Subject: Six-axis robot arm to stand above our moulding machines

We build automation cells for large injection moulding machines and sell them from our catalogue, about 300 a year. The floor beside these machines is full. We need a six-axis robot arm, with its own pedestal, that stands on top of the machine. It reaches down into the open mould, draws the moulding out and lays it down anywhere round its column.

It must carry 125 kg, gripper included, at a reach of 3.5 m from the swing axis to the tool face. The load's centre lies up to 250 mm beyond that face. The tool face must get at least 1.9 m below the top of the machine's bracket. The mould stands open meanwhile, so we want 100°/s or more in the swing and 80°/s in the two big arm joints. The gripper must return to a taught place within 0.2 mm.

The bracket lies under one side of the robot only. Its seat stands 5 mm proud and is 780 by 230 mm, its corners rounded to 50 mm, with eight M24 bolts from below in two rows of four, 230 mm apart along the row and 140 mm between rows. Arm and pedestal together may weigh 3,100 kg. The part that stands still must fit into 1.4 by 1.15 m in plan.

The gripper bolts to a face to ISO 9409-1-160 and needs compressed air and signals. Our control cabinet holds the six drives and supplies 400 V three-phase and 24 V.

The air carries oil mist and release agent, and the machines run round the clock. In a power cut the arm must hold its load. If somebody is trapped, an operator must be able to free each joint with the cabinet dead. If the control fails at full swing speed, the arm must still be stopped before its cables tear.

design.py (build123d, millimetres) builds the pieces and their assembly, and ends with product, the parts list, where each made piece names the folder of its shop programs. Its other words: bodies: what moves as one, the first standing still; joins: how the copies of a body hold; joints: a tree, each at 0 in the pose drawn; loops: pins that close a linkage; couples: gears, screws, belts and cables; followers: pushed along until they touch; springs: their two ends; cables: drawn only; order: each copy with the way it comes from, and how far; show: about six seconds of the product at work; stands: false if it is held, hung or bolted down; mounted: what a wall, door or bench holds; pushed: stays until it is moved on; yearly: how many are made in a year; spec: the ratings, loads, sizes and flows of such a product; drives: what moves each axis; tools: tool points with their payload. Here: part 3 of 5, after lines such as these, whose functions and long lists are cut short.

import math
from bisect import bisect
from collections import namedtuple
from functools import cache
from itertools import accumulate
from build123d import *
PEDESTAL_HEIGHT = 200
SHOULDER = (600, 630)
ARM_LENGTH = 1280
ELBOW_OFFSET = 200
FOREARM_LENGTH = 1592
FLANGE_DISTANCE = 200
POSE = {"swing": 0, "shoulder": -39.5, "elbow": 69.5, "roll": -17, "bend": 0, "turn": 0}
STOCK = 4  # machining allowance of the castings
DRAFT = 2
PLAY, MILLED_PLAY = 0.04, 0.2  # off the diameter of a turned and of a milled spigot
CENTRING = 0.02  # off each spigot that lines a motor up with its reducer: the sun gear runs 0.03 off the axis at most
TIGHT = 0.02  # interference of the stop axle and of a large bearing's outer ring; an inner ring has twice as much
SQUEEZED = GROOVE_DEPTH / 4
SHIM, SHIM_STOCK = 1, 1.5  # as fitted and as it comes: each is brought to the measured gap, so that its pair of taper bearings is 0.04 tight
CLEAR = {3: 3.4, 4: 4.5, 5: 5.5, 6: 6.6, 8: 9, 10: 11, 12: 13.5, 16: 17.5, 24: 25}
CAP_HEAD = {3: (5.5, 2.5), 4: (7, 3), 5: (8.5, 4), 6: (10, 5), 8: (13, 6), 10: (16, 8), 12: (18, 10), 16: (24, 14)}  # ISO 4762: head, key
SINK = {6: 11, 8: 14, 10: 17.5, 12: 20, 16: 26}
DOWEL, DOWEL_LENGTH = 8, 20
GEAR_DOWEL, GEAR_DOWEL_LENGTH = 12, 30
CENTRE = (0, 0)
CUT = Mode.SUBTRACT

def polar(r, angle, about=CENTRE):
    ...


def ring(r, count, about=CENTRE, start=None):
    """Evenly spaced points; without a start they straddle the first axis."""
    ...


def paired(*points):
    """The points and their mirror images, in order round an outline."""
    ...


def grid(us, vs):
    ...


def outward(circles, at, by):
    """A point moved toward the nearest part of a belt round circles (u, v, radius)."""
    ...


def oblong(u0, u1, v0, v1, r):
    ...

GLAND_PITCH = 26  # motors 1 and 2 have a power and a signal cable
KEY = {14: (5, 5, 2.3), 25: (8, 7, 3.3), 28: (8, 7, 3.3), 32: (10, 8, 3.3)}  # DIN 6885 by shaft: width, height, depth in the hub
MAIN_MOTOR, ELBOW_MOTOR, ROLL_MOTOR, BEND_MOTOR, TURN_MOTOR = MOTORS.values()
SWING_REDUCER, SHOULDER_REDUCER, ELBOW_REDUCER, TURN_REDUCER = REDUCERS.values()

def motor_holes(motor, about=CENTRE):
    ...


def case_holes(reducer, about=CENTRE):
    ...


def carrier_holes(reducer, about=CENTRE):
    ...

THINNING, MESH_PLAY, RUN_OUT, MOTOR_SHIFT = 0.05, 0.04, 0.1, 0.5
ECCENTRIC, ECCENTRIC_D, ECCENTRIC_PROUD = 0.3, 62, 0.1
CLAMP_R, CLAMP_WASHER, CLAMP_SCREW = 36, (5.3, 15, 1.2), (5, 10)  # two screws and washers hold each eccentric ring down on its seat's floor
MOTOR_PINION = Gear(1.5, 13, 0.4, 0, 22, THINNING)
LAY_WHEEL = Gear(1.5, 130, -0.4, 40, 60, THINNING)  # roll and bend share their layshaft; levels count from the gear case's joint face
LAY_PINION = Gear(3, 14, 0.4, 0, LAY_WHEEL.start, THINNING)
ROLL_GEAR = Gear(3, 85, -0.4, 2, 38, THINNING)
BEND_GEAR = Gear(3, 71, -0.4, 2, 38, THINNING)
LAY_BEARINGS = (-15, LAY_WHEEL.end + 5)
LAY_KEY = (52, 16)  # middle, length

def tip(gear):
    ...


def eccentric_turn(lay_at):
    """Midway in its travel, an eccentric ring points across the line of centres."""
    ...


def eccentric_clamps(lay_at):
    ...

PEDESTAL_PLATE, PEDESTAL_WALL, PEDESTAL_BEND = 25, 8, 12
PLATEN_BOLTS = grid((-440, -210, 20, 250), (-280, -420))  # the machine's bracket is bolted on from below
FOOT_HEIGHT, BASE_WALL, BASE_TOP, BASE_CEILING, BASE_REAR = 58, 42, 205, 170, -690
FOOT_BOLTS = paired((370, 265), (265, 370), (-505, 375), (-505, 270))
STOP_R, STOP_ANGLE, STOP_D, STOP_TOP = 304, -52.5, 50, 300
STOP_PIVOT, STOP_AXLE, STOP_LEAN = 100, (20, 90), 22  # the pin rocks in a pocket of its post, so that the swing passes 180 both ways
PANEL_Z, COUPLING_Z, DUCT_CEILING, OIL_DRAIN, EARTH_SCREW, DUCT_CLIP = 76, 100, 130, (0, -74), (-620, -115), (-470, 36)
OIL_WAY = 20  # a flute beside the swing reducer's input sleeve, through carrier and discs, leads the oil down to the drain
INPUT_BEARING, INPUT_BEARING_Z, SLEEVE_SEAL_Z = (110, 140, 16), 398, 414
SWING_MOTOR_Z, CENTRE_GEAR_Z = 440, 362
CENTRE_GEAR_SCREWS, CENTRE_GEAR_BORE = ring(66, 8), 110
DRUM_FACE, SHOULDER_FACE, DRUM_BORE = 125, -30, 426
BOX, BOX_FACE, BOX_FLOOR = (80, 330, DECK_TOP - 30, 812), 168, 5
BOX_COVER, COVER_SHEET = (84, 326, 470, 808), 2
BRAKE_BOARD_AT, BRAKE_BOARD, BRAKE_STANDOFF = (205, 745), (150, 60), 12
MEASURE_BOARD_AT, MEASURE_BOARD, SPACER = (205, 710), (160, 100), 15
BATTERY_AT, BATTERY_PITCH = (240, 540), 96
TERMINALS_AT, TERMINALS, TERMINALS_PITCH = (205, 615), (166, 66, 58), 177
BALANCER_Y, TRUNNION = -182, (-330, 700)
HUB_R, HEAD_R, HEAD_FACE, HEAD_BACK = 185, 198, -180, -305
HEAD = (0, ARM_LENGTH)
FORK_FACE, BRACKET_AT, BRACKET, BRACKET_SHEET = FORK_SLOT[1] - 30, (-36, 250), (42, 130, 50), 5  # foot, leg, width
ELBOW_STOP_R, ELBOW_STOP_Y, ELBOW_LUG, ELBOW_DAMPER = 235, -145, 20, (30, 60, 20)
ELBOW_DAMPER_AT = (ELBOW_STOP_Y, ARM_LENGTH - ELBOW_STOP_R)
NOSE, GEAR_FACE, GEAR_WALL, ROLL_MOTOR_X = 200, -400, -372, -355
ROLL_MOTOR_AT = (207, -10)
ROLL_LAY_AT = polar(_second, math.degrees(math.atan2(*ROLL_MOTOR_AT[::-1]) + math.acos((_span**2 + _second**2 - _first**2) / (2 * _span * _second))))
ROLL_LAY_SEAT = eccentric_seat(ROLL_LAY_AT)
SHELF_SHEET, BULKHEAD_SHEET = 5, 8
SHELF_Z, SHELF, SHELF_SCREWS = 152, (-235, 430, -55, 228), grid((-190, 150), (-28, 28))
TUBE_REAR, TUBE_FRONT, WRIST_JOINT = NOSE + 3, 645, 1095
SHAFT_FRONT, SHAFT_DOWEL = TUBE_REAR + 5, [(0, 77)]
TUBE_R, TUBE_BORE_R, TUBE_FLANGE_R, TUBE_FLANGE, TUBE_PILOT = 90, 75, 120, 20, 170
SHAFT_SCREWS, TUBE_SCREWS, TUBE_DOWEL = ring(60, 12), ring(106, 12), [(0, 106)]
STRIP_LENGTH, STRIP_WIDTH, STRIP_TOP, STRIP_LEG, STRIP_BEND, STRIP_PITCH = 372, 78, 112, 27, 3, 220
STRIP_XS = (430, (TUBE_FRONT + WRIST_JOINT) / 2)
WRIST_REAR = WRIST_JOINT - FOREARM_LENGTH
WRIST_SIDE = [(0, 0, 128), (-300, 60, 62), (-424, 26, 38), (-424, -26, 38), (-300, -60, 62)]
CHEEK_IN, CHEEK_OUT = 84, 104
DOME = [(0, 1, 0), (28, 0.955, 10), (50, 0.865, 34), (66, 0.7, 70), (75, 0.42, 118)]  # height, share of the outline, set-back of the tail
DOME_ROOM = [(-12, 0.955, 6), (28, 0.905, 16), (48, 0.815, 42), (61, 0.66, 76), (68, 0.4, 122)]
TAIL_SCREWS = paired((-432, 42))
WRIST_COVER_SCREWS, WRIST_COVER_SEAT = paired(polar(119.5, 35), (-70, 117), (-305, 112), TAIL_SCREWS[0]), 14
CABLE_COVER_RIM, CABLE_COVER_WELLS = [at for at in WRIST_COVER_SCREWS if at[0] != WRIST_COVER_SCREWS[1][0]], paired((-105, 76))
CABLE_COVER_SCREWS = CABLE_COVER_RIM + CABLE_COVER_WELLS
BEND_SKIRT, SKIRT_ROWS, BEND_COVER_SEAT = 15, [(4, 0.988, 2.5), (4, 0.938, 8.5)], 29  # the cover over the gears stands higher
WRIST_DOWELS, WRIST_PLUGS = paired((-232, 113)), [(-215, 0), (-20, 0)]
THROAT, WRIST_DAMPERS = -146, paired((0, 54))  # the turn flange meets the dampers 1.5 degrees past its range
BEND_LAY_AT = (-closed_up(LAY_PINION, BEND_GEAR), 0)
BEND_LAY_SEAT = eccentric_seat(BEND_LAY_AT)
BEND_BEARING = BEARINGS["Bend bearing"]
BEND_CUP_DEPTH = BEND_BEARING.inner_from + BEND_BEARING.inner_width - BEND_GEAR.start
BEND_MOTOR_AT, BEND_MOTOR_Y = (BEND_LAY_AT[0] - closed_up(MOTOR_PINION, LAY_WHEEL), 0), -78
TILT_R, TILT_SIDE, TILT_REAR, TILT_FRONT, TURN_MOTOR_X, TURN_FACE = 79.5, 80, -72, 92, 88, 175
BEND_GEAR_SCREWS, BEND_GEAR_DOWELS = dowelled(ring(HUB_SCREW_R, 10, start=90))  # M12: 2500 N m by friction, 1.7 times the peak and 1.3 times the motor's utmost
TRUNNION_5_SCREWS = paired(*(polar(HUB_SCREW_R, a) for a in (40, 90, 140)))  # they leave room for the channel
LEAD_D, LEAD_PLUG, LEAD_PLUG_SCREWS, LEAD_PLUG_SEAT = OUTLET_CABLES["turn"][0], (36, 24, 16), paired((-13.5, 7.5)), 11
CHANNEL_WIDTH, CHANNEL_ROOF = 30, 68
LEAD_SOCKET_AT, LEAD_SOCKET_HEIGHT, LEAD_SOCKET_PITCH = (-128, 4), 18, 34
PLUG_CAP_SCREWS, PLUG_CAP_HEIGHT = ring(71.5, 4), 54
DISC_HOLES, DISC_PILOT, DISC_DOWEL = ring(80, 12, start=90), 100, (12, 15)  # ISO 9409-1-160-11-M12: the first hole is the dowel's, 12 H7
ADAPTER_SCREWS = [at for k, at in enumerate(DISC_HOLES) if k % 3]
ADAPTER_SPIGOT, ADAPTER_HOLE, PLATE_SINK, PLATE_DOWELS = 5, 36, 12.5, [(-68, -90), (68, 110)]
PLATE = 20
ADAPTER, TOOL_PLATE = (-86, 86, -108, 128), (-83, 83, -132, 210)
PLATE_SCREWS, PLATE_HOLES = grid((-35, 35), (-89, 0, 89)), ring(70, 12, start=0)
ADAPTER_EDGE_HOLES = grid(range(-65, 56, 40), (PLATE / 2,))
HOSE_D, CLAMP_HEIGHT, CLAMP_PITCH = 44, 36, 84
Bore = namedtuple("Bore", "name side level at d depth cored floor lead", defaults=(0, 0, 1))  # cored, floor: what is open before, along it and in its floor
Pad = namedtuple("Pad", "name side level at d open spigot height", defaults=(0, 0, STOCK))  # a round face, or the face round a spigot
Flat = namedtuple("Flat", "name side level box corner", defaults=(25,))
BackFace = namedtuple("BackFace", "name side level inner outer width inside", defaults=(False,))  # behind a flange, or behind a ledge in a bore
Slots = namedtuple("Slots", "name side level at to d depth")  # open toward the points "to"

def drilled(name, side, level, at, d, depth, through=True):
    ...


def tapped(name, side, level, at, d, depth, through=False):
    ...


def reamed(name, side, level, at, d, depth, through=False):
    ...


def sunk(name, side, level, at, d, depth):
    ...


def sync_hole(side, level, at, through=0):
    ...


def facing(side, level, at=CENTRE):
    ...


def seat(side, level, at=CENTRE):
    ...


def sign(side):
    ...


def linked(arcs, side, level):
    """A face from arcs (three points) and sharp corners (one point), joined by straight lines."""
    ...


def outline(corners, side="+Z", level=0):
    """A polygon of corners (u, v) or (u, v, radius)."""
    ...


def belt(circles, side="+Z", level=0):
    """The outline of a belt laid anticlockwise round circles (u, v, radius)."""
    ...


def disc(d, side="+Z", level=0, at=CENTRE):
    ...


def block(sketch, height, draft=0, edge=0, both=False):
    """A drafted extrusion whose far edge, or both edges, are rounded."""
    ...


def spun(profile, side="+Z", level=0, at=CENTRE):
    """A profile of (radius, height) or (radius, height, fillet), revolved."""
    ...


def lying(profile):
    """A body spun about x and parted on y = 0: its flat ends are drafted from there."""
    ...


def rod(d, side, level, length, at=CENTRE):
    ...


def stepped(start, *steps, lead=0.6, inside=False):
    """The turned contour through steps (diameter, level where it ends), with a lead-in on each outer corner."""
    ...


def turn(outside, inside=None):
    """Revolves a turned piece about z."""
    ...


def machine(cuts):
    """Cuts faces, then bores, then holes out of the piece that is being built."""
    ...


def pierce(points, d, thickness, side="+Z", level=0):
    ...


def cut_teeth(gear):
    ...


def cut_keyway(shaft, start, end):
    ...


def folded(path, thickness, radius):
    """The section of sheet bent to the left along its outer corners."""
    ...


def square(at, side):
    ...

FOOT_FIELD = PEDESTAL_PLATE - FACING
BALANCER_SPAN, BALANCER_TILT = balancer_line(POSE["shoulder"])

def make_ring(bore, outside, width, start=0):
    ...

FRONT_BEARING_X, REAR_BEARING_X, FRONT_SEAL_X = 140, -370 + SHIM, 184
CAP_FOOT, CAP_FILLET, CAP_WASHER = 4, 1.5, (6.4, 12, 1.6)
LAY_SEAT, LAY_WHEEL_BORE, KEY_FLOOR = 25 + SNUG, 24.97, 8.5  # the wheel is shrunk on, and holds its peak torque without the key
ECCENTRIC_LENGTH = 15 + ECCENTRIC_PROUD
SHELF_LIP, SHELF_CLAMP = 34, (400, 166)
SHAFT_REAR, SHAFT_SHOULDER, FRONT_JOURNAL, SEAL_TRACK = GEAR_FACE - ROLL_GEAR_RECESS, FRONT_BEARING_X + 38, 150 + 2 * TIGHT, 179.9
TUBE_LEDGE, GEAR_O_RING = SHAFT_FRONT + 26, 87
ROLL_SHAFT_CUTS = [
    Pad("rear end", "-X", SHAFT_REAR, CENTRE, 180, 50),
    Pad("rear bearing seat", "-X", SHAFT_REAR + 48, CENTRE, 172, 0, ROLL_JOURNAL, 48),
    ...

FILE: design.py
@cache
def roll_shaft_shape():
    rear, front = SHAFT_REAR - STOCK, SHAFT_FRONT + STOCK
    return lying([(0, rear), (68.5, rear), (68.5, SHAFT_REAR + 40), (50, SHAFT_REAR + 66, 30), (50, -120), (60, FRONT_BEARING_X - 30, 30), (79, FRONT_BEARING_X),
                  (79, SHAFT_SHOULDER - 8), (94, SHAFT_SHOULDER - 3), (94, front), (0, front)])


@cache
def roll_shaft_room():
    return spun([(0, SHAFT_REAR - 52), (38, SHAFT_REAR - 50), (38, SHAFT_FRONT + 50), (0, SHAFT_FRONT + 52)], "+X")


def make_roll_shaft():
    """Carries both roll bearings and the seal; the forearm tube is bolted on outside the oil, so that each stands under the mill's spindle"""
    with BuildPart() as shaft:
        add(roll_shaft_shape())
        add(roll_shaft_room(), mode=CUT)
        machine(ROLL_SHAFT_CUTS)
    return shaft.part


def strip_screws(middle):
    return [(middle - STRIP_PITCH / 2, 0), (middle + STRIP_PITCH / 2, 0)]


def strip_bosses(middle):
    return [block(disc(28, "+Y", TUBE_R - 6, at), STRIP_TOP - COVER_SHEET - TUBE_R + 6, 8) for at in strip_screws(middle)]


FOREARM_TUBE_CUTS = [
    Pad("rear end", "-X", TUBE_REAR, CENTRE, 230, 60),
    Bore("shaft seat", "-X", TUBE_REAR, CENTRE, SEAL_TRACK + MILLED_PLAY, SHAFT_FRONT - TUBE_REAR, 84, 84),
    BackFace("screw seat", "-X", TUBE_LEDGE, 84, 141, 10, True),
    drilled("shaft screws", "-X", SHAFT_FRONT, SHAFT_SCREWS, CLEAR[12], TUBE_LEDGE - SHAFT_FRONT),
    reamed("dowel", "-X", SHAFT_FRONT, SHAFT_DOWEL, DOWEL + 0.02, 11),
    sync_hole("-Y", -108, (TUBE_REAR + 7, 0)),
    Pad("front face", "+X", TUBE_FRONT, CENTRE, 262, 130),
    Bore("extender seat", "+X", TUBE_FRONT, CENTRE, TUBE_PILOT, 6, 148, 148),
    tapped("flange screws", "+X", TUBE_FRONT, TUBE_SCREWS, 12, 28, True),
    reamed("dowel", "+X", TUBE_FRONT, TUBE_DOWEL, DOWEL, 11),
    tapped("strip screws", "+Y", STRIP_TOP - COVER_SHEET, strip_screws(STRIP_XS[0]), 6, 13),
]


@cache
def forearm_tube_shape():
    rear, front = TUBE_REAR - STOCK, TUBE_FRONT + STOCK
    with BuildPart() as tube:
        add(lying([(0, rear), (108, rear), (108, NOSE + 18, 3), (99, NOSE + 20, 2), (99, NOSE + 36, 3), (TUBE_R, NOSE + 39, 4),
                   (TUBE_R, TUBE_FRONT - 29, 7), (TUBE_FLANGE_R, TUBE_FRONT - 22, 4), (TUBE_FLANGE_R, front), (0, front)]))
        add(strip_bosses(STRIP_XS[0]))
    return tube.part


@cache
def forearm_tube_room():
    return spun([(0, TUBE_REAR - 62), (44, TUBE_REAR - 60), (44, TUBE_LEDGE + 3), (TUBE_BORE_R, TUBE_LEDGE + 3, 4), (TUBE_BORE_R, TUBE_FRONT + 60), (0, TUBE_FRONT + 63)], "+X")


def make_forearm_tube():
    with BuildPart() as tube:
        add(forearm_tube_shape())
        add(forearm_tube_room(), mode=CUT)
        machine(FOREARM_TUBE_CUTS)
    return tube.part


EXTENDER_CUTS = [
    *(cut for side, level in (("-X", TUBE_FRONT), ("+X", WRIST_JOINT)) for cut in (
        Pad("end of the spigot", side, level + 5 * sign(side), CENTRE, 262, 130),
        Pad("flange face", side, level, CENTRE, 250, 0, TUBE_PILOT - MILLED_PLAY, 5),
        BackFace("screw seat", side, level - TUBE_FLANGE * sign(side), 190, 250, 10),
        drilled("flange holes", side, level, TUBE_SCREWS, CLEAR[12], TUBE_FLANGE),
        reamed("dowel", side, level, TUBE_DOWEL, DOWEL + 0.02, 11))),
    tapped("strip screws", "+Y", STRIP_TOP - COVER_SHEET, strip_screws(STRIP_XS[1]), 6, 13),
]


@cache
def extender_shape():
    rear, front, back = TUBE_FRONT - 5 - STOCK, WRIST_JOINT + 5 + STOCK, TUBE_FLANGE + 3
    with BuildPart() as tube:
        add(lying([(0, rear), (TUBE_FLANGE_R, rear), (TUBE_FLANGE_R, TUBE_FRONT + back), (TUBE_R, TUBE_FRONT + back + 7, 6), (TUBE_R, WRIST_JOINT - back - 7, 6),
                   (TUBE_FLANGE_R, WRIST_JOINT - back), (TUBE_FLANGE_R, front), (0, front)]))
        add(strip_bosses(STRIP_XS[1]))
    return tube.part


@cache
def extender_room():
    return spun([(0, TUBE_FRONT - 68), (TUBE_BORE_R, TUBE_FRONT - 65), (TUBE_BORE_R, WRIST_JOINT + 65), (0, WRIST_JOINT + 68)], "+X")


def make_extender():
    with BuildPart() as tube:
        add(extender_shape())
        add(extender_room(), mode=CUT)
        machine(EXTENDER_CUTS)
    return tube.part


STRIP_PATH = [(-STRIP_WIDTH / 2, STRIP_LEG), (-STRIP_WIDTH / 2, 0), (STRIP_WIDTH / 2, 0), (STRIP_WIDTH / 2, STRIP_LEG)]


def make_cable_strip():
    with BuildPart() as strip:
        extrude(outline(folded(STRIP_PATH, COVER_SHEET, STRIP_BEND), "+X"), STRIP_LENGTH / 2, both=True)
        pierce(strip_screws(0), CLEAR[6], COVER_SHEET)
    return strip.part


# ================================================================ wrist
WRIST_FORK_CUTS = [
    *(cut for side, screws in (("-Y", WRIST_COVER_SCREWS), ("+Y", CABLE_COVER_SCREWS)) for level in [sign(side) * CHEEK_OUT] for cut in (
        Flat("cheek face", side, level, (-466, 150, -150, 150)),
        Bore("bend bearing seat", side, level, CENTRE, BEND_BEARING.outside - TIGHT, BEND_CUP_DEPTH, 106, 106),
        Bore("seal seat", side, level - BEND_CUP_DEPTH * sign(side), CENTRE, 115, 8, 106, 115, 0.5),
        tapped("cover screws", side, level, screws, 6, 13))),
    Bore("layshaft seat", "-Y", -CHEEK_OUT, BEND_LAY_SEAT, ECCENTRIC_D, 15),
    Bore("layshaft relief", "-Y", 15 - CHEEK_OUT, BEND_LAY_SEAT, 42, 1, lead=0),
    tapped("clamp screws", "-Y", -CHEEK_OUT, eccentric_clamps(BEND_LAY_AT), 5, 10),
    Bore("bend motor pilot", "-Y", -CHEEK_OUT, BEND_MOTOR_AT, BEND_MOTOR.pilot + 2 * MOTOR_SHIFT, CHEEK_OUT + BEND_MOTOR_Y + STOCK + 1, 70, BEND_MOTOR.pilot),
    sync_hole("+Z", WRIST_SIDE[0][2], (0, (CHEEK_IN + CHEEK_OUT) / 2)),
    reamed("cover dowels", "-Y", -CHEEK_OUT, WRIST_DOWELS, DOWEL, 11),
    Flat("bend motor face", "+Y", BEND_MOTOR_Y, square(BEND_MOTOR_AT, 130)),
    tapped("bend motor screws", "+Y", BEND_MOTOR_Y, motor_holes(BEND_MOTOR, BEND_MOTOR_AT), 8, 16),
    tapped("lead socket screws", "+Y", CHEEK_OUT, ring(LEAD_SOCKET_PITCH / 2, 2, LEAD_SOCKET_AT, 0), 4, 10),
    tapped("dampers", "+X", THROAT, WRIST_DAMPERS, 6, 18, True),
    Pad("rear face", "-X", WRIST_REAR, CENTRE, 262, 120),
    Bore("extender seat", "-X", WRIST_REAR, CENTRE, TUBE_PILOT, 6, 148, 148),
    tapped("flange screws", "-X", WRIST_REAR, TUBE_SCREWS, 12, 23),
    reamed("dowel", "-X", WRIST_REAR, TUBE_DOWEL, DOWEL, 11),
]


@cache
def wrist_fork_shape():
    half = CHEEK_OUT + STOCK
    with BuildPart() as fork:
        add(spun([(0, WRIST_REAR - STOCK), (TUBE_FLANGE_R, WRIST_REAR - STOCK), (TUBE_FLANGE_R, -462, 8), (112, -445, 20), (119, -310), (0, -310)], "+X"))
        for side in ("+Y", "-Y"):
            extrude(outline(oblong(-467, 0, -150, 150, 0), side, sign(side) * half), 30, mode=CUT)
        extrude(belt(WRIST_SIDE, "+Y", -half), 2 * half)
        # throat for the tilt housing
        extrude(outline(paired((150, 150), (-265, 150), (THROAT, 68, 16)), "+Y", -CHEEK_IN), 2 * CHEEK_IN, mode=CUT)
    return fork.part


@cache
def wrist_fork_rooms():
    with BuildPart() as rooms:
        add(block(outline(paired((-158, 62, 22), (-218, 102, 30), (-325, 102, 45), (-420, 36, 20)), "-Y", CHEEK_OUT + 30), CHEEK_OUT + 30 + CHEEK_IN, 0, 5))
        extrude(outline(oblong(*square(BEND_MOTOR_AT, 124), 24), "-Y", BEND_MOTOR_Y + STOCK), 20, mode=CUT)
        add(spun([(0, WRIST_REAR - 40), (TUBE_BORE_R, WRIST_REAR - 40), (TUBE_BORE_R, -462), (82, -440), (82, -350), (0, -350)], "+X"))
        add(rod(BEND_MOTOR.pilot - 2 * STOCK, "-Y", -60, 80, BEND_MOTOR_AT))
        add(rod(107, "+Y", -140, 280))
    return rooms.part


def make_wrist_fork():
    with BuildPart() as fork:
        add(wrist_fork_shape())
        add(wrist_fork_rooms(), mode=CUT)
        machine(WRIST_FORK_CUTS)
    return fork.part

def dome(rows, skirt):
    """A wrist cover's crown: the cheek's outline, shrinking and drawing in its tail as it rises."""
    tail = WRIST_SIDE[2][0]
    with BuildPart() as crown:
        loft([belt([(x + back * (x / tail) ** 2, z * share, r * share) for x, z, r in WRIST_SIDE], level=height + skirt * (height > 0)) for height, share, back in rows])
    return crown.part


def wrist_cover_shape(skirt=0):
    return dome([(-STOCK, *DOME[0][1:]), *(SKIRT_ROWS[:1] if skirt else []), *DOME[1:]], skirt)


def wrist_cover_room(bosses, skirt=0):
    """bosses: (place, diameter at the tip, level of the tip) of those that hang from the crown."""
    with BuildPart() as room:
        add(dome([DOME_ROOM[0], *(SKIRT_ROWS[1:] if skirt else []), *DOME_ROOM[1:]], skirt))
        add([spun([(0, level), (d / 2, level), (d / 2 + 3, 80 + skirt), (0, 80 + skirt)], at=at) for at, d, level in bosses], mode=CUT)
        # the tail's bosses run on into the wall, so that their screws' notches lie in solid metal
        add([block(belt([(*at, 12), (*outward(WRIST_SIDE, at, 40), 12)], "-Z", 80 + skirt), 94 + skirt, DRAFT) for at in TAIL_SCREWS], mode=CUT)
    return room.part


def wrist_cover_cuts(screws, notched, seat_level, skirt=0):
    top = 56 + skirt
    return [
        Flat("joint face", "-Z", 0, (-480, 150, -150, 150), 50),
        drilled("screw holes", "-Z", 0, screws, CLEAR[6], seat_level + 1),
        Slots("screw seats", "+Z", top, notched, [outward(WRIST_SIDE, at, 40) for at in notched], SINK[6], top - seat_level),
    ]


CABLE_COVER_CUTS = [*wrist_cover_cuts(CABLE_COVER_SCREWS, CABLE_COVER_RIM, WRIST_COVER_SEAT), sunk("screw wells", "+Z", DOME[-1][0], CABLE_COVER_WELLS, SINK[8], DOME[-1][0] - WRIST_COVER_SEAT)]
WRIST_PLUG_SEAT, WRIST_PLUG_BOSS = DOME[-1][0] + BEND_SKIRT - 2, LAY_WHEEL.end + 10
BEND_COVER_CUTS = wrist_cover_cuts(WRIST_COVER_SCREWS, WRIST_COVER_SCREWS, BEND_COVER_SEAT, BEND_SKIRT) + [
    Pad("layshaft boss", "-Z", LAY_BEARINGS[1], BEND_LAY_SEAT, 94),
    Bore("layshaft seat", "-Z", LAY_BEARINGS[1], BEND_LAY_SEAT, ECCENTRIC_D, 15),
    Bore("layshaft relief", "-Z", LAY_BEARINGS[1] + 15, BEND_LAY_SEAT, 42, 1.5, lead=0),
    tapped("clamp screws", "-Z", LAY_BEARINGS[1], eccentric_clamps(BEND_LAY_AT), 5, 10),
    reamed("dowel holes", "-Z", 0, WRIST_DOWELS, DOWEL + 0.02, 11),
    sunk("plug seat", "+Z", WRIST_PLUG_SEAT + 2, WRIST_PLUGS, 30, 2),
    tapped("oil plug", "+Z", WRIST_PLUG_SEAT, WRIST_PLUGS, 20, WRIST_PLUG_SEAT - WRIST_PLUG_BOSS, True),
]


@cache
def cable_cover_room():
    return wrist_cover_room([*((at, 15, -14) for at in CABLE_COVER_RIM), *((at, 20, -STOCK) for at in CABLE_COVER_WELLS)])


@cache
def bend_cover_room():
    bosses = [*((at, 15, -14) for at in WRIST_COVER_SCREWS + WRIST_DOWELS), (BEND_LAY_SEAT, 88, LAY_BEARINGS[1] - 3), *((at, 34, WRIST_PLUG_BOSS) for at in WRIST_PLUGS)]
    return wrist_cover_room(bosses, BEND_SKIRT)


def make_cable_cover():
    with BuildPart() as cover:
        add(wrist_cover_shape())
        add(cable_cover_room(), mode=CUT)
        machine(CABLE_COVER_CUTS)
    return cover.part


def make_bend_cover():
    with BuildPart() as cover:
        add(wrist_cover_shape(BEND_SKIRT))
        add(bend_cover_room(), mode=CUT)
        machine(BEND_COVER_CUTS)
    return cover.part


HUB_END, HUB_SEAT, BEND_JOURNAL = TILT_SIDE - 5 - CHEEK_OUT, 96, BEND_BEARING.bore + 2 * TIGHT
# Pilot, seal track and journal. Each hub gets its cone on the bench, and then goes in and out by hand.
HUB_STEPS = [(HUB_SEAT - PLAY, HUB_END + 7), (99.9, -13.5), (BEND_JOURNAL, BEND_GEAR.start)]
BEND_GEAR_CONTOUR = [*stepped(HUB_END, *HUB_STEPS, lead=0.3)[:-2], (BEND_JOURNAL / 2, BEND_GEAR.start), *stepped(BEND_GEAR.start, (tip(BEND_GEAR), BEND_GEAR.end), lead=0)], None
END_CAP, BEND_SCREW_SEAT = (100, 10), 14  # a cap shuts the recess, which keeps the oil from the screws, the dowels and the hub's joint
BEND_GEAR_CUTS = [
    Bore("cap seat", "+Z", BEND_GEAR.end, CENTRE, *END_CAP),
    Bore("recess", "+Z", BEND_GEAR.end - END_CAP[1], CENTRE, END_CAP[0] - 4, BEND_GEAR.end - END_CAP[1] - BEND_SCREW_SEAT, lead=0),
    drilled("screw holes", "+Z", BEND_SCREW_SEAT, BEND_GEAR_SCREWS, CLEAR[12], BEND_SCREW_SEAT - HUB_END),
    reamed("dowel holes", "+Z", BEND_SCREW_SEAT, BEND_GEAR_DOWELS, GEAR_DOWEL + 0.02, BEND_SCREW_SEAT - HUB_END, True),
]
TRUNNION_5_FLANGE = 12
BEND_TRUNNION = stepped(HUB_END + SHIM, *HUB_STEPS, (118, TRUNNION_5_FLANGE), lead=0.3), stepped(HUB_END + SHIM, (48, TRUNNION_5_FLANGE), lead=2, inside=True)
BEND_TRUNNION_CUTS = [drilled("screw holes", "+Z", TRUNNION_5_FLANGE, TRUNNION_5_SCREWS, CLEAR[10], TRUNNION_5_FLANGE - HUB_END)]


def make_bend_gear():
    with BuildPart() as gear:
        turn(*BEND_GEAR_CONTOUR)
        machine(BEND_GEAR_CUTS)
        cut_teeth(BEND_GEAR)
    return gear.part


def make_bend_trunnion():
    with BuildPart() as trunnion:
        turn(*BEND_TRUNNION)
        machine(BEND_TRUNNION_CUTS)
    return trunnion.part


def make_bend_shim():
    """Lies under the trunnion's end: the thinner it is ground, the tighter the bend bearings"""
    with BuildPart() as shim:
        extrude(disc(HUB_SEAT - 1), SHIM)
        pierce([CENTRE], 52, SHIM)
        pierce(TRUNNION_5_SCREWS, CLEAR[10], SHIM)
    return shim.part


TILT_PILOT, TILT_ROOM = 133, 52
TILT_HOUSING_CUTS = [
    *(cut for side, screws, d in (("-Y", BEND_GEAR_SCREWS, 12), ("+Y", TRUNNION_5_SCREWS, 10)) for level in [sign(side) * TILT_SIDE] for cut in (
        Pad("side", side, level, CENTRE, 150),
        Bore("hub seat", side, level, CENTRE, HUB_SEAT, 5),
        tapped("hub screws", side, level - 5 * sign(side), screws, d, TILT_SIDE - 5 - TILT_ROOM + 3, True))),
    reamed("gear dowels", "-Y", 5 - TILT_SIDE, BEND_GEAR_DOWELS, GEAR_DOWEL, GEAR_DOWEL_LENGTH / 2 + 1),
    Bore("cable way", "+Y", TILT_SIDE - 5, CENTRE, 44, TILT_SIDE - 4 - TILT_ROOM, 0, 44),
    Pad("front face", "+X", TILT_FRONT, CENTRE, 200, 70),
    Bore("flange seat", "+X", TILT_FRONT, CENTRE, TILT_PILOT, 5, 100, 100, 0.5),
    tapped("reducer screws", "+X", TILT_FRONT, case_holes(TURN_REDUCER), 6, 15),
    Pad("rear face", "-X", TILT_REAR, CENTRE, 200, 70),
    tapped("cap screws", "-X", TILT_REAR, PLUG_CAP_SCREWS, 5, 13),
    sync_hole("+Z", TILT_R, CENTRE),
]


@cache
def tilt_housing_shape():
    with BuildPart() as housing:
        add(lying([(0, TILT_REAR - STOCK), (TILT_R, TILT_REAR - STOCK), (TILT_R, TILT_FRONT + STOCK), (0, TILT_FRONT + STOCK)]))
        for side in ("+Y", "-Y"):
            extrude(disc(126, side, sign(side) * 40), TILT_SIDE + STOCK - 40, taper=4)
    return housing.part


@cache
def tilt_housing_room():
    with BuildPart() as room:
        add(spun([(0, TILT_REAR - 38), (64.5, TILT_REAR - 35), (64.5, TILT_FRONT + 35), (0, TILT_FRONT + 38)], "+X"))
        for side in ("+Y", "-Y"):
            extrude(outline(oblong(-62, 62, -70, 70, 0), side, sign(side) * TILT_ROOM), 20, mode=CUT)
        add(block(outline(oblong(TILT_REAR - 25, 15, -CHANNEL_WIDTH / 2, CHANNEL_WIDTH / 2, 5), "+Y", 40), CHANNEL_ROOF - 40, DRAFT, 3))  # channel for the motor's lead
    return room.part


def make_tilt_housing():
    with BuildPart() as housing:
        add(tilt_housing_shape())
        add(tilt_housing_room(), mode=CUT)
        machine(TILT_HOUSING_CUTS)
    return housing.part


PLUG_CAP_WASHER = (5.3, 10, 1)


def plug_cap_room():
    return block(disc(124), PLUG_CAP_HEIGHT - 3, DRAFT, 19)


def make_plug_cap():
    """Comes off with the wrist bent square, and bares the tail of motor 6 and its plug"""
    with BuildPart() as cap:
        add(block(disc(130), PLUG_CAP_HEIGHT, DRAFT, 22))
        extrude(disc(2 * TILT_R), CAP_FOOT, taper=DRAFT)
        fillet(cap.faces().filter_by(Axis.Z).sort_by(Axis.Z)[1].inner_wires().edges(), CAP_FILLET)
        add(plug_cap_room(), mode=CUT)
        pierce(PLUG_CAP_SCREWS, CLEAR[5], CAP_FOOT)
    return cap.part


TURN_PLUG_LEVEL = 11
TURN_FLANGE_FRONT, TURN_FLANGE_WALL = TURN_FACE - TURN_REDUCER.flange[1] - TURN_MOTOR_X, 18
TURN_FLANGE = (stepped(0, (TILT_PILOT - MILLED_PLAY / 2, TILT_FRONT - TURN_MOTOR_X), (2 * TURN_REDUCER.flange_r, TURN_FLANGE_FRONT)),
               stepped(0, (TURN_MOTOR.pilot, TURN_FLANGE_WALL), (2 * TURN_REDUCER.radius, TURN_FLANGE_FRONT), inside=True))
TURN_FLANGE_CUTS = [
    tapped("motor screws", "-Z", 0, motor_holes(TURN_MOTOR), 6, 10),
    drilled("reducer screws", "-Z", TILT_FRONT - TURN_MOTOR_X, case_holes(TURN_REDUCER), CLEAR[6], TURN_FLANGE_FRONT - TILT_FRONT + TURN_MOTOR_X),
    tapped("oil plug, reached with the tool on", "-Y", -TURN_REDUCER.flange_r, [(0, TURN_PLUG_LEVEL)], 8, 19),
    drilled("oil way", "-Y", -TURN_REDUCER.flange_r, [(0, TURN_PLUG_LEVEL)], 6, TURN_REDUCER.flange_r - TURN_MOTOR.pilot / 2),
    sync_hole("+Y", TURN_REDUCER.flange_r, (0, TURN_PLUG_LEVEL)),
]
DISC_BACK, DISC_SEAT = TURN_FACE - FLANGE_DISTANCE, -17
DISC_RIM = [(92, -22), (100, -14), (100, -1), (99, 0)]  # bevelled behind, to pass the fork's cheeks at the ends of the bend
TOOL_DISC = [*stepped(DISC_BACK - 5, (124, -22), lead=0), *DISC_RIM], stepped(DISC_BACK - 5, (100, DISC_BACK), (18.5, -8), (DISC_PILOT, 0), inside=True)
TOOL_DISC_CUTS = [
    drilled("carrier screws", "+Z", -8, carrier_holes(TURN_REDUCER), CLEAR[8], -8 - DISC_BACK),
    sunk("screw seats", "+Z", -8, carrier_holes(TURN_REDUCER), SINK[8], -8 - DISC_SEAT),
    tapped("tool screws", "+Z", 0, DISC_HOLES[1:], 12, 22, True),
    tapped("oil plug", "+Z", -8, [CENTRE], 20, -8 - DISC_BACK, True),
    reamed("tool dowel", "+Z", 0, DISC_HOLES[:1], *DISC_DOWEL),
    sync_hole("+Y", 100, (0, -7.5)),
]


def make_turn_flange():
    with BuildPart() as flange:
        turn(*TURN_FLANGE)
        machine(TURN_FLANGE_CUTS)
    return flange.part


def make_tool_disc():
    """Its face follows ISO 9409-1-160-11-M12, with the centring bore 100 H7."""
    with BuildPart() as part:
        turn(*TOOL_DISC)
        machine(TOOL_DISC_CUTS)
    return part.part


TOOL_CLAMP_Y = 10
TOOL_CLAMP_SCREWS = [(TOOL_CLAMP_Y + s * CLAMP_PITCH / 2, PLATE / 2) for s in (-1, 1)]
PLATE_WASHER = (10.5, 20, 2)
ADAPTER_CUTS = [
    Pad("joint face", "-Z", 0, CENTRE, 320, 0, DISC_PILOT - PLAY, ADAPTER_SPIGOT),
    drilled("disc screws", "+Z", PLATE, ADAPTER_SCREWS, CLEAR[12], PLATE),
    sunk("screw seats", "+Z", PLATE, ADAPTER_SCREWS, SINK[12], PLATE_SINK),
    tapped("plate screws", "+Z", PLATE, PLATE_SCREWS, 10, PLATE + ADAPTER_SPIGOT, True),
    reamed("dowel", "-Z", 0, DISC_HOLES[:1], DISC_DOWEL[0] + 0.02, PLATE, True),
    reamed("plate dowels", "-Z", 0, PLATE_DOWELS, DOWEL, PLATE, True),
    tapped("edge holes", "+X", ADAPTER[1], ADAPTER_EDGE_HOLES, 6, 10),
]
TOOL_PLATE_CUTS = [
    drilled("plate screws", "+Z", PLATE, PLATE_SCREWS, CLEAR[10], PLATE),
    sunk("washer seats", "+Z", PLATE, PLATE_SCREWS, PLATE_WASHER[1] + 1, PLATE_SINK),
    reamed("dowel holes", "-Z", 0, PLATE_DOWELS, DOWEL + 0.02, 11),
    tapped("gripper holes", "+Z", PLATE, PLATE_HOLES, 10, PLATE, True),
    tapped("clamp screws", "+Y", TOOL_PLATE[3], TOOL_CLAMP_SCREWS, 8, 20),
]


def make_adapter_plate():
    with BuildPart() as plate:
        extrude(outline(oblong(*ADAPTER, 8), level=-ADAPTER_SPIGOT), PLATE + ADAPTER_SPIGOT)
        pierce([CENTRE], ADAPTER_HOLE, PLATE + ADAPTER_SPIGOT, level=-ADAPTER_SPIGOT)
        machine(ADAPTER_CUTS)
    return plate.part


def make_tool_plate():
    with BuildPart() as plate:
        extrude(outline(oblong(*TOOL_PLATE, 8)), PLATE)
        machine(TOOL_PLATE_CUTS)
    return plate.part


# ================================================================ bought servo motors: flange face on z = 0, shaft toward -z
def motor_flange(motor):
    return 1.5 * motor.screw


def motor_corner(motor):
    """From the axis to a cut corner of the body, which leaves the flange screws free."""
    return motor.bolt_r - CAP_HEAD[motor.screw][0] / 2 - 1


def motor_bore(motor):
    return 2 * round(0.87 * min(motor_corner(motor), motor.side / 2))


def motor_journal(motor):
    return 5 * math.ceil((motor.shaft + 4) / 5)


def motor_section(motor, level, inset=0):
    half = motor.side / 2 - inset
    flat = math.sqrt(2) * (motor_corner(motor) - inset) - half
    return outline(paired((half, flat, 3), (flat, half, 3), (-flat, half, 3), (-half, flat, 3)), level=level)


def motor_nose(motor):
    """Where its pilot ends: on a motor with a pinion, close behind the teeth."""
    return -4 if motor.keyed else MOTOR_PINION.end + 1 - motor.reach


def motor_bearing_levels(motor):
    return 2 if motor.keyed else motor_nose(motor) + 3, round(0.6 * motor.length)


def motor_seal(motor):
    """Level and sizes of the shaft seal that keeps the gear oil from windings and brake: in the pilot, or behind a nose's bearing"""
    journal = motor_journal(motor)
    if motor.keyed:
        return motor_nose(motor), (journal, journal + 12, 5)
    return motor_bearing_levels(motor)[0] + 0.4 * journal + 2, (journal + 10, 1.6 * journal, 7)


def motor_plugs(motor):
    """The mouths of its sockets, which face +x."""
    return [(0.6 * motor.side, y, 0.94 * motor.length) for y in ((GLAND_PITCH / 2, -GLAND_PITCH / 2) if motor is MAIN_MOTOR else (0,))]


def motor_o_ring(motor):
    return motor.pilot + 13, 3


def gland(d, cord, side="+Z", level=0):
    """A face groove that squeezes its O-ring by 23%."""
    return spun(oblong(d / 2 - 0.65 * cord, d / 2 + 0.65 * cord, 0, SQUEEZED * cord, 0), side, level)


def make_motor_case(motor):
    half, length, journal = motor.side / 2, motor.length, motor_journal(motor)
    nose, (front, shield) = motor_nose(motor), motor_bearing_levels(motor)
    _, (_, seal_d, seal_width) = motor_seal(motor)
    mouth, neck = ([(seal_d, nose + seal_width)], []) if motor.keyed else ([], [(seal_d, motor_flange(motor))])
    grooves = [(0, -0.055 * motor.side), (0, 0.055 * motor.side)]
    with BuildPart() as case:
        extrude(outline(oblong(-half, half, -half, half, (math.sqrt(2) * half - motor.bolt_r - 1.1 * motor.screw) / (math.sqrt(2) - 1) + 6)), motor_flange(motor))
        extrude(disc(motor.pilot - CENTRING), nose)
        extrude(motor_section(motor, motor_flange(motor)), 0.88 * length - motor_flange(motor))
        with BuildSketch(Plane.XY.offset(0.16 * length)):
            with PolarLocations(motor_corner(motor), 4, 45):
                with Locations(*grooves):
                    Circle(0.03 * motor.side)
        extrude(amount=length, mode=CUT)
        add(spun([(0, nose), *stepped(nose, *mouth, (journal + 1, front), (2 * journal, front + 0.4 * journal), *neck, (motor_bore(motor), shield), (2 * journal, shield + 0.4 * journal),
                                    (motor_bore(motor), length), lead=0), (0, length)]), mode=CUT)
        pierce(motor_holes(motor), CLEAR[motor.screw], motor_flange(motor))
        add(gland(*motor_o_ring(motor)), mode=CUT)
        if motor.side >= 150:  # rating plate, leak-test plug, holes for lifting eyes and tie bolts of those in the open
            extrude(outline(oblong(-22, 22, 0.5 * length, 0.7 * length, 3), "+X", half), 1)
            extrude(disc(14, "+X", half, (0, motor_flange(motor) + 2)), 3)
            for side in ("+Y", "-Y"):
                pierce([(0, 9)], 8, 10, side, -sign(side) * half)
            with BuildSketch(Plane.XY.offset(0.16 * length), Plane.XY.offset(0.88 * length - 8)):
                with PolarLocations(motor_corner(motor) - 2, 4, 45):
                    with Locations(*grooves):
                        RegularPolygon(0.032 * motor.side, 6)
            extrude(amount=8)
    return case.part


def make_motor_cover(motor):
    joint = 0.88 * motor.length
    with BuildPart() as cover:
        add(block(motor_section(motor, joint), motor.length - joint, 0, 2.5))
        extrude(motor_section(motor, joint, 4), motor.length - joint - 4, mode=CUT)
        for x, *at in motor_plugs(motor):
            extrude(disc(0.09 * motor.length, "-X", x, at), 0.1 * motor.side + 1)
        extrude([disc(8, level=motor.length, at=at) for at in ring(motor_corner(motor) - 9, 4)], 2)  # heads of the cover's screws
        if motor is MAIN_MOTOR:  # gland plate
            extrude(outline(oblong(-36, 36, joint + 1, motor.length - 3, 6), "+X", motor.side / 2), 4)
    return cover.part


def lead_insert(level, gap=0):
    """The contact insert of motor 6's sockets; its cut corner keys the plug."""
    half = 9 + gap
    return outline([(-half, -half), (half, -half), (half, half - 4), (half - 4, half), (-half, half)], level=level)


def make_turn_motor_cover(motor):
    """Drawn in round the resolver, so that the lead can swing past it to the socket on its tail."""
    joint = 0.88 * motor.length
    with BuildPart() as cover:
        extrude(motor_section(motor, joint), 3)
        add(block(disc(66, level=joint), motor.length - joint, 0, 6))
        pierce([CENTRE], 58, motor.length - joint - 8, level=joint)
        extrude(lead_insert(motor.length), 6)
        pierce(LEAD_PLUG_SCREWS, 3, 6.5, "-Z", motor.length)
    return cover.part


def make_stator(motor):
    return make_ring(0.6 * motor_bore(motor), motor_bore(motor), 0.44 * motor.length, 0.12 * motor.length)


def make_brake(motor):
    return make_ring(motor_journal(motor) + 0.2, motor_bore(motor), 0.12 * motor.length, 0.68 * motor.length)


def make_resolver(motor):
    return make_ring(motor_journal(motor) + 0.2, motor_journal(motor) + 32, 0.08 * motor.length, 0.8 * motor.length)


def make_motor_bearing(motor):
    journal = motor_journal(motor)
    return make_ring(journal + PLAY, 2 * journal, 0.4 * journal)


def make_rotor(motor):
    end, journal, front, stack = -motor.reach, motor_journal(motor), motor_bearing_levels(motor)[0], 0.16 * motor.length
    if motor.keyed:
        shaft = [(motor.shaft, end + motor.keyed), (journal, stack)]
    else:
        shaft = [(tip(MOTOR_PINION), end + MOTOR_PINION.end), (motor.shaft, front), (journal, front + 0.4 * journal), (journal + 10, stack)]
    with BuildPart() as rotor:
        turn(stepped(end, *shaft, (0.6 * motor_bore(motor) - 1.5, 0.52 * motor.length), (journal, 0.88 * motor.length), lead=0))
        if motor.keyed:
            width, _, proud = KEY[motor.shaft]
            extrude(outline(oblong(0, motor.shaft / 2 + proud - 0.3, -width / 2, width / 2, 0), level=end + 1), motor.keyed - 2)
            pierce([CENTRE], motor.end_screw, 2.6 * motor.end_screw, level=end)
        else:
            cut_teeth(MOTOR_PINION._replace(start=end, end=end + MOTOR_PINION.end))
    return rotor.part


# ================================================================ bought cycloidal reducers: output face on z = 0
def reducer_levels(reducer):
    """Where the case begins, the output plate ends, the planets begin, the rear plate begins, and the case ends."""
    return [round(share * reducer.length) for share in (0.1, 0.1 + reducer.mains, 0.32 + reducer.mains, 0.46 + reducer.mains, 0.89)]


def case_joint(reducer):
    """The way into the flange from the face that bears, and that face's level."""
    return reducer.heads, reducer.flange[reducer.heads == "-Z"]


def spigot_play(reducer):
    return PLAY if reducer is TURN_REDUCER else CENTRING


def carrier_journal(reducer):
    return round(1.92 * reducer.carrier_r)


def crank_r(reducer):
    return round((0.52 if reducer.hollow else 0.36) * reducer.radius)


def reducer_bore(reducer):
    return 2 * reducer.hollow + 0.1 if reducer.hollow else round(0.4 * reducer.radius)


def sun_r(reducer):
    return reducer.hollow or round(0.11 * reducer.radius)


def carrier_posts(reducer, level, gap=0):
    inner, outer, half, wide = 0.52 * reducer.radius - gap, 0.76 * reducer.radius + gap, 31 + gap, max(reducer.bolt_angles) + 11 + gap
    return [linked([[polar(outer, post + a) for a in (-wide, 0, wide)], [polar(inner, post + a) for a in (half, 0, -half)]], "+Z", level) for post in (0, 120, 240)]


def make_reducer_case(reducer):
    start, plate, planets, rear, end = reducer_levels(reducer)
    body = 2 * reducer.radius - spigot_play(reducer)
    with BuildPart() as case:
        turn(stepped(start, (body, reducer.flange[0]), (2 * reducer.flange_r, reducer.flange[1]), (body, end), lead=1),
             stepped(start, (1.8 * reducer.radius, plate), (1.68 * reducer.radius, end - plate + start), (1.8 * reducer.radius, end), lead=0))
        pierce(case_holes(reducer), CLEAR[reducer.screw], reducer.length)
        add(gland(*reducer.o_rings[::2], *case_joint(reducer)), mode=CUT)
    return case.part


def make_carrier(reducer):
    start, plate, planets, rear, end = reducer_levels(reducer)
    spigot, journal = 2 * reducer.carrier_r - spigot_play(reducer), carrier_journal(reducer) - PLAY
    with BuildPart() as carrier:
        turn(stepped(0, (spigot, start - PLAY), (journal, plate), lead=0))
        extrude(carrier_posts(reducer, plate), rear - plate)
        turn(stepped(rear, (journal, end + PLAY), (spigot, reducer.length), lead=0))
        pierce([CENTRE], reducer_bore(reducer), reducer.length)
        if reducer is SWING_REDUCER:
            pierce([OIL_DRAIN], OIL_WAY, reducer.length)
        add(gland(*reducer.o_rings[1:]), mode=CUT)
        if reducer.tapped:
            pierce(carrier_holes(reducer), reducer.bolt, reducer.tapped + 2)
        else:
            pierce(carrier_holes(reducer), CLEAR[reducer.bolt], reducer.length)
            pierce(carrier_holes(reducer), SINK[reducer.bolt], reducer.bolt + 1, "-Z", reducer.length)
    return carrier.part


def make_main_bearing(reducer):
    start, plate, *_ = reducer_levels(reducer)
    return make_ring(carrier_journal(reducer), 1.8 * reducer.radius, plate - start)


def make_cycloid_disc(reducer):
    start, plate, planets, *_ = reducer_levels(reducer)
    width = (planets - plate) / 2 - 0.5
    with BuildPart() as part:
        extrude(disc(1.68 * reducer.radius - 1), width)
        extrude(carrier_posts(reducer, 0, 1), width, mode=CUT)
        pierce([CENTRE], reducer_bore(reducer) + 2, width)
        if reducer is SWING_REDUCER:
            pierce([OIL_DRAIN], OIL_WAY, width)
        pierce(ring(crank_r(reducer), 3), 0.18 * reducer.radius, width)
    return part.part


def make_crank(reducer):
    start, plate, planets, rear, end = reducer_levels(reducer)
    shaft = 0.18 * reducer.radius
    with BuildPart() as crank:
        turn(stepped(plate, (shaft, planets), (2 * (crank_r(reducer) - sun_r(reducer)) - 1, planets + 0.1 * reducer.length), (shaft, rear), lead=0))
    return crank.part


INPUT_LENGTH = {SHOULDER_REDUCER: 31, ELBOW_REDUCER: 36, TURN_REDUCER: 15}  # beyond the motor's shaft


def make_input_gear(reducer, motor):
    """Keyed on the motor's shaft, in the motor's coordinates."""
    end, nose = -motor.reach, -motor.reach - INPUT_LENGTH[reducer]
    with BuildPart() as gear:
        turn(stepped(nose, (2 * sun_r(reducer), end - 5), (reducer_bore(reducer) - 3, end + motor.keyed)),
             stepped(nose, (CLEAR[motor.end_screw], end), (motor.shaft + 0.02, end + motor.keyed), inside=True, lead=0))
        cut_keyway(motor.shaft, end, end + motor.keyed)
    return gear.part


def make_input_sleeve():
    top, end = CENTRE_GEAR_Z - BASE_TOP, SLEEVE_SEAL_Z - 1 - BASE_TOP
    with BuildPart() as sleeve:
        turn(stepped(2, (2 * SWING_REDUCER.hollow, top), (CENTRE_GEAR_BORE - PLAY, end)), stepped(2, (102, end), inside=True))
        pierce(CENTRE_GEAR_SCREWS, 8, 20, "-Z", top)
    return sleeve.part


# ================================================================ bought small parts
def raceway(bearing, start, end, gap=0):
    """Where the rings part: a cone, or a cylinder with the inner ring's rib at its start."""
    r = (bearing.bore + 0.24 * (bearing.outside - bearing.bore)) / 2 + gap
    if bearing.rib:
        return [(r + 1.5, start), (r + 1.5, bearing.rib + 3 * gap), (r, bearing.rib + 3 * gap), (r, end)]
    return [(r + z * math.tan(math.radians(bearing.taper)), z) for z in (start, end)]


def make_inner_ring(bearing):
    start, end = bearing.inner_from, bearing.inner_from + bearing.inner_width
    with BuildPart() as part:
        turn(raceway(bearing, start, end), stepped(start, (bearing.bore, end), inside=True))
    return part.part


def make_outer_ring(bearing):
    with BuildPart() as part:
        turn(stepped(0, (bearing.outside, bearing.width)), raceway(bearing, 0, bearing.width, 0.03))
    return part.part


def make_seal(bore, outside, width):
    with BuildPart() as seal:
        turn([(outside / 2, 0), (outside / 2, width)], [(bore / 2 + 2, 0), (bore / 2 - 0.5, 0.3 * width), (bore / 2 - 0.5, 0.4 * width), (bore / 2 + 1, width)])
    return seal.part


def make_end_cap():
    d, width = END_CAP
    with BuildPart() as cap:
        turn(stepped(0, (d, width)))
        pierce([CENTRE], d - 5, width - 2)
    return cap.part


def hexagon(across, level=0):
    return outline(ring(across / math.sqrt(3), 6, start=0), level=level)


@cache
def make_cap_screw(d, length):
    head, key = CAP_HEAD[d]
    with BuildPart() as screw:
        turn([(d / 2, -length), (d / 2, 0), (head / 2, 0), (head / 2, 0.9 * d), (head / 2 - 0.1 * d, d)])
        extrude(hexagon(key, 0.45 * d), d, mode=CUT)
    return screw.part


def make_button_screw(d, length):
    with BuildPart() as screw:
        turn([(d / 2, -length), (d / 2, 0), (0.95 * d, 0), (0.95 * d, 0.15 * d), (0.7 * d, 0.38 * d), (0.4 * d, 0.55 * d)])
        extrude(hexagon(0.6 * d, 0.15 * d), d, mode=CUT)
    return screw.part


def make_hex_bolt(length, d=24, across=36, head=15):
    with BuildPart() as bolt:
        extrude(disc(d), -length)
        extrude(hexagon(across), head)
    return bolt.part


def make_nut(d, across, height):
    with BuildPart() as nut:
        extrude(hexagon(across), height)
        pierce([CENTRE], d, height)
    return nut.part


def make_pin(d, start, end):
    with BuildPart() as pin:
        turn(stepped(start, (d, end), lead=0.8))
    return pin.part


def make_set_screw():
    with BuildPart() as screw:
        turn(stepped(-16, (8, 0)))
        extrude(hexagon(4), -5, mode=CUT)
    return screw.part


def make_o_ring(d, cord):
    with BuildPart() as o_ring:
        Torus(d / 2, cord / 2)
    return o_ring.part


def make_key():
    """In the layshaft's coordinates."""
    width, height, _ = KEY[25]
    with BuildPart() as key:
        with BuildSketch(facing("+X", KEY_FLOOR, (0, LAY_KEY[0]))):
            SlotOverall(LAY_KEY[1], width, rotation=90)
        extrude(amount=height)
    return key.part


def make_oil_plug():
    with BuildPart() as plug:
        turn(stepped(-10, (20, 0), (27, 6)))
        extrude(hexagon(10, -2), 8, mode=CUT)
    return plug.part


def make_coupling():
    with BuildPart() as coupling:
        turn(stepped(-16, (20, 30)))
        extrude(hexagon(24), 8)
        pierce([CENTRE], 9, 46, level=-16)
    return coupling.part


def make_damper(d, height, stud):
    with BuildPart() as damper:
        add(block(disc(d), height, 0, 4))
        extrude(disc(stud), -1.5 * stud)
    return damper.part


def make_elbow_damper():
    width, length, height = ELBOW_DAMPER
    with BuildPart() as damper:
        add(block(outline(oblong(-width / 2, width / 2, -length / 2, length / 2, 4)), height, 0, 2))
        pierce([CENTRE], CLEAR[8], height)
        pierce([CENTRE], SINK[8], height, level=4)
    return damper.part


def make_diamond_dowel(shank=20 + 2 * TIGHT, head=20, length=40, across=13, along=9):
    """Press-fit shank; the head is relieved along y, the line to the round dowel."""
    with BuildPart() as pin:
        turn(stepped(0, (shank, length / 2), (head, length), lead=0.8))
        with BuildSketch(Plane.XY.offset(length / 2)):
            Circle(head / 2 + 1)
            Polygon((across, 0), (0, along), (-across, 0), (0, -along), align=None, mode=CUT)
        extrude(amount=length / 2, mode=CUT)
    return pin.part


def make_grease_nipple():
    with BuildPart() as nipple:
        turn(stepped(-6, (8, 0), (4.5, 7), (6.5, 11)))
        extrude(hexagon(9), 4)
    return nipple.part


def make_socket(kind):
    half = kind.pitch / 2
    with BuildPart() as socket:
        extrude(outline(oblong(-half - 6, half + 6, -23, 23, 5)), 5)
        add(block(outline(oblong(6 - half, half - 6, -21, 21, 5)), 30, 0, 2))
        extrude(outline(oblong(12 - half, half - 12, -17, 17, 3)), -20)
        extrude(outline([(12 - half, -16), (half - 12, -16), (half - 12, 16), (19 - half, 16), (12 - half, 9)], level=16), 14, mode=CUT)
        pierce(grid((-half, half), (0,)), CLEAR[4], 5)
        for d, places in kind.contacts:
            pierce(places, d, 10, level=6)
    return socket.part


def make_rescue_socket():
    with BuildPart() as socket:
        turn(stepped(-16, (20, 0), (27, 4), (22, 18)))
    return socket.part


def lead_outline():
    length, width, _ = LEAD_PLUG
    return outline(oblong(-length / 2, length / 2, -width / 2, width / 2, 3))


def make_lead_plug():
    """The lead leaves it toward +x."""
    with BuildPart() as plug:
        add(block(lead_outline(), LEAD_PLUG[2], 0, 1))
        extrude(lead_insert(0, 0.1), 6.5, mode=CUT)
        pierce(LEAD_PLUG_SCREWS, CLEAR[3], LEAD_PLUG_SEAT)
        pierce(LEAD_PLUG_SCREWS, 6, LEAD_PLUG[2], level=LEAD_PLUG_SEAT)
    return plug.part


def make_lead_socket():
    """It ends motor 6's cable in the harness, which enters from -x."""
    half = LEAD_SOCKET_PITCH / 2
    with BuildPart() as socket:
        extrude(lead_outline(), LEAD_SOCKET_HEIGHT)
        extrude(belt([(0, -half, 5), (0, half, 5)]), 3)
        extrude(lead_insert(LEAD_SOCKET_HEIGHT), 6)
        pierce(LEAD_PLUG_SCREWS, 3, 6.5, "-Z", LEAD_SOCKET_HEIGHT)
        pierce(ring(half, 2), CLEAR[4], 3)
    return socket.part


def make_terminal_block():
    length, width, height = TERMINALS
    with BuildPart() as terminals:
        extrude(outline(oblong(-TERMINALS_PITCH / 2 - 6, TERMINALS_PITCH / 2 + 6, -17.5, 17.5, 3)), 3)
        add(block(outline(oblong(-length / 2, length / 2, -width / 2, width / 2, 4)), height, 0, 3))
        pierce(grid((-TERMINALS_PITCH / 2, TERMINALS_PITCH / 2), (0,)), CLEAR[4], 3)
    return terminals.part


def make_cable_seal(d, ways):
    """Split, so that it closes round cables with their plugs on; its screws swell it in the cored hole."""
    with BuildPart() as plug:
        turn(stepped(0, (1.055 * d, 16), lead=2.5))
        for size, at in ways:
            pierce([at], size, 16)
    return plug.part


def make_grommet(sheet):
    with BuildPart() as grommet:
        turn(stepped(-3, (27, 0), (24, sheet), (34, sheet + 6), lead=0), stepped(-3, (17, sheet + 6), inside=True))
    return grommet.part


def make_button_cap():
    """Seals its hole, and reaches down to the switch."""
    with BuildPart() as cap:
        turn(stepped(-4, (12, -1.5), (17, 0), (13, COVER_SHEET), (15, COVER_SHEET + 1.5), (6, BRAKE_STANDOFF - 5.3), lead=0))
    return cap.part


def make_earth_lug():
    with BuildPart() as lug:
        extrude(belt([(0, 0, 6), (-16, 0, 3)]), 1)
        extrude(disc(6, "-X", -10, (0, 3.5)), 10)
        pierce([CENTRE], 6.4, 1)
    return lug.part


CLIP_TAB, CLIP_EYE = 2, (36, 26)


def make_harness_clip():
    with BuildPart() as clip:
        extrude(outline(oblong(-10, 10, -10, CLIP_EYE[0] + 4, 3)), CLIP_TAB)
        extrude(disc(50, "+X", 0, CLIP_EYE), 12, both=True)
        extrude(disc(40, "+X", 0, CLIP_EYE), 12, both=True, mode=CUT)
        pierce([CENTRE], CLEAR[8], CLIP_TAB)
    return clip.part


def make_battery():
    with BuildPart() as battery:
        extrude(outline(oblong(-55, 55, -20, 20, 4)), 3)
        add(block(outline(oblong(-38, 38, -32, 32, 8)), 38, 0, 5))
        pierce(grid((-BATTERY_PITCH / 2, BATTERY_PITCH / 2), (0,)), CLEAR[4], 3)
    return battery.part


def make_spacer():
    with BuildPart() as spacer:
        extrude(hexagon(5.5), SPACER)
        extrude(disc(3), -6)
        pierce([CENTRE], 3, 9, "-Z", SPACER)
    return spacer.part


def make_hose_clamp():
    with BuildPart() as clamp:
        extrude(outline(oblong(-10, 10, -51, 51, 4)), 8)
        extrude(outline(oblong(-10, 10, -22, 22, 0)), CLAMP_HEIGHT)
        extrude(disc(HOSE_D + 16, "+X", 0, (0, CLAMP_HEIGHT)), 16, both=True)
        extrude(disc(HOSE_D, "+X", 0, (0, CLAMP_HEIGHT)), 16, both=True, mode=CUT)
        pierce(grid((0,), (-CLAMP_PITCH / 2, CLAMP_PITCH / 2)), CLEAR[8], 8)
    return clamp.part


# ================================================================ where the links stand
BASE = Pos(0, 0, PEDESTAL_HEIGHT) * Rot(0, 0, 180)
FRAME = BASE * Rot(0, 0, POSE["swing"])
ARM = FRAME * Pos(SHOULDER[0], 0, SHOULDER[1]) * Rot(0, POSE["shoulder"], 0)
HOUSING = ARM * Pos(0, 0, ARM_LENGTH) * Rot(0, POSE["elbow"], 0) * Pos(0, 0, ELBOW_OFFSET)
FOREARM = HOUSING * Rot(POSE["roll"], 0, 0)
WRIST = FOREARM * Pos(FOREARM_LENGTH, 0, 0)
TILT = WRIST * Rot(0, POSE["bend"], 0)
TOOL = TILT * Rot(POSE["turn"], 0, 0) * seat("+X", FLANGE_DISTANCE)
BALANCER = FRAME * Pos(TRUNNION[0], BALANCER_Y, TRUNNION[1]) * Rot(0, BALANCER_TILT, 0)
EYE = BALANCER * Pos(BALANCER_SPAN, 0, 0)
PANEL_SEAT = BASE * seat("-X", BASE_REAR) * Rot(0, 0, 180)

BOLT_BOSSES = [*(BASE * seat("-Z", -FOOT_FIELD, at) for at in FOOT_BOLTS), *(BASE * seat("+Z", PEDESTAL_PLATE - PEDESTAL_HEIGHT, at) for at in PLATEN_BOLTS)]
STOP_PIN_SEAT = BASE * Rot(0, 0, STOP_ANGLE) * Pos(STOP_R, 0, STOP_PIVOT)
FLANGE_SEAT = FRAME * seat("+Y", DRUM_FACE, SHOULDER)
BOX_SEAT = FRAME * seat("-Y", BOX_FACE + COVER_SHEET)
ELBOW_COVER_SEAT = ARM * seat("-Y", HEAD_BACK, HEAD)
BRACKET_SEAT = ARM * seat("-Y", FORK_FACE, BRACKET_AT)
ELBOW_DAMPER_SEATS = {side: ARM * seat(side, sign(side) * (ELBOW_LUG - 0.3), ELBOW_DAMPER_AT) for side in ("+X", "-X")}
ROLL_TRAIN, BEND_TRAIN, CABLE_SIDE = HOUSING * seat("-X", GEAR_FACE), WRIST * seat("-Y", -CHEEK_OUT), WRIST * seat("+Y", CHEEK_OUT)
PLATE_SEAT = TOOL * Pos(0, 0, PLATE)
TURN_FLANGE_SEAT, PLUG_CAP_SEAT = TILT * seat("+X", TURN_MOTOR_X), TILT * seat("-X", TILT_REAR)
FLANGE_PLUG_SEAT = TURN_FLANGE_SEAT * seat("-Y", 0.5 - TURN_REDUCER.flange_r, (0, TURN_PLUG_LEVEL))
SHELF_CLAMP_SEAT = HOUSING * seat("+Z", SHELF_Z + SHELF_SHEET, SHELF_CLAMP)
TOOL_CLAMP_SEAT = PLATE_SEAT * seat("+Y", TOOL_PLATE[3], (TOOL_CLAMP_Y, PLATE / 2)) * Rot(0, 0, 90)


def meshed(first, first_at, angle, second, second_at):
    """The angle at which the second gear meshes with the first."""
    line = math.degrees(math.atan2(second_at[1] - first_at[1], second_at[0] - first_at[0]))
    return line + 180 - 180 / second.teeth + (line - angle) * first.teeth / second.teeth


def train(gear, angle, lay_at, motor_at):
    """The layshaft's place in a gear case, and the turn of the rotor that faces it."""
    lay = meshed(gear, CENTRE, angle, LAY_PINION, lay_at)
    return Pos(*lay_at) * Rot(0, 0, lay), Rot(0, 0, -meshed(LAY_WHEEL, lay_at, lay, MOTOR_PINION, motor_at))


ROLL_LAY, ROLL_ROTOR = train(ROLL_GEAR, -POSE["roll"], *((y, -z) for y, z in (ROLL_LAY_AT, ROLL_MOTOR_AT)))
BEND_LAY, BEND_ROTOR = train(BEND_GEAR, 0, BEND_LAY_AT, BEND_MOTOR_AT)
LAYSHAFTS = [ROLL_TRAIN * ROLL_LAY, BEND_TRAIN * BEND_LAY]
ECCENTRIC_SEATS = [HOUSING * seat("-X", GEAR_FACE, ROLL_LAY_SEAT) * Rot(0, 0, -eccentric_turn(ROLL_LAY_AT)), BEND_TRAIN * Pos(*BEND_LAY_SEAT) * Rot(0, 0, eccentric_turn(BEND_LAY_AT))]
ECCENTRIC_RINGS = [place * floor for place in ECCENTRIC_SEATS for floor in (seat("+Z", LAY_BEARINGS[0]), seat("-Z", LAY_BEARINGS[1] + 15))]
RING_CLAMPS = [place * Pos(*at, ECCENTRIC_LENGTH) for place in ECCENTRIC_RINGS for at in ring(CLAMP_R, 2, start=0)]
# by axis: motor, its body, flange seat, turn that points its plug, turn of its rotor
Drive = namedtuple("Drive", "motor body seat plug rotor")
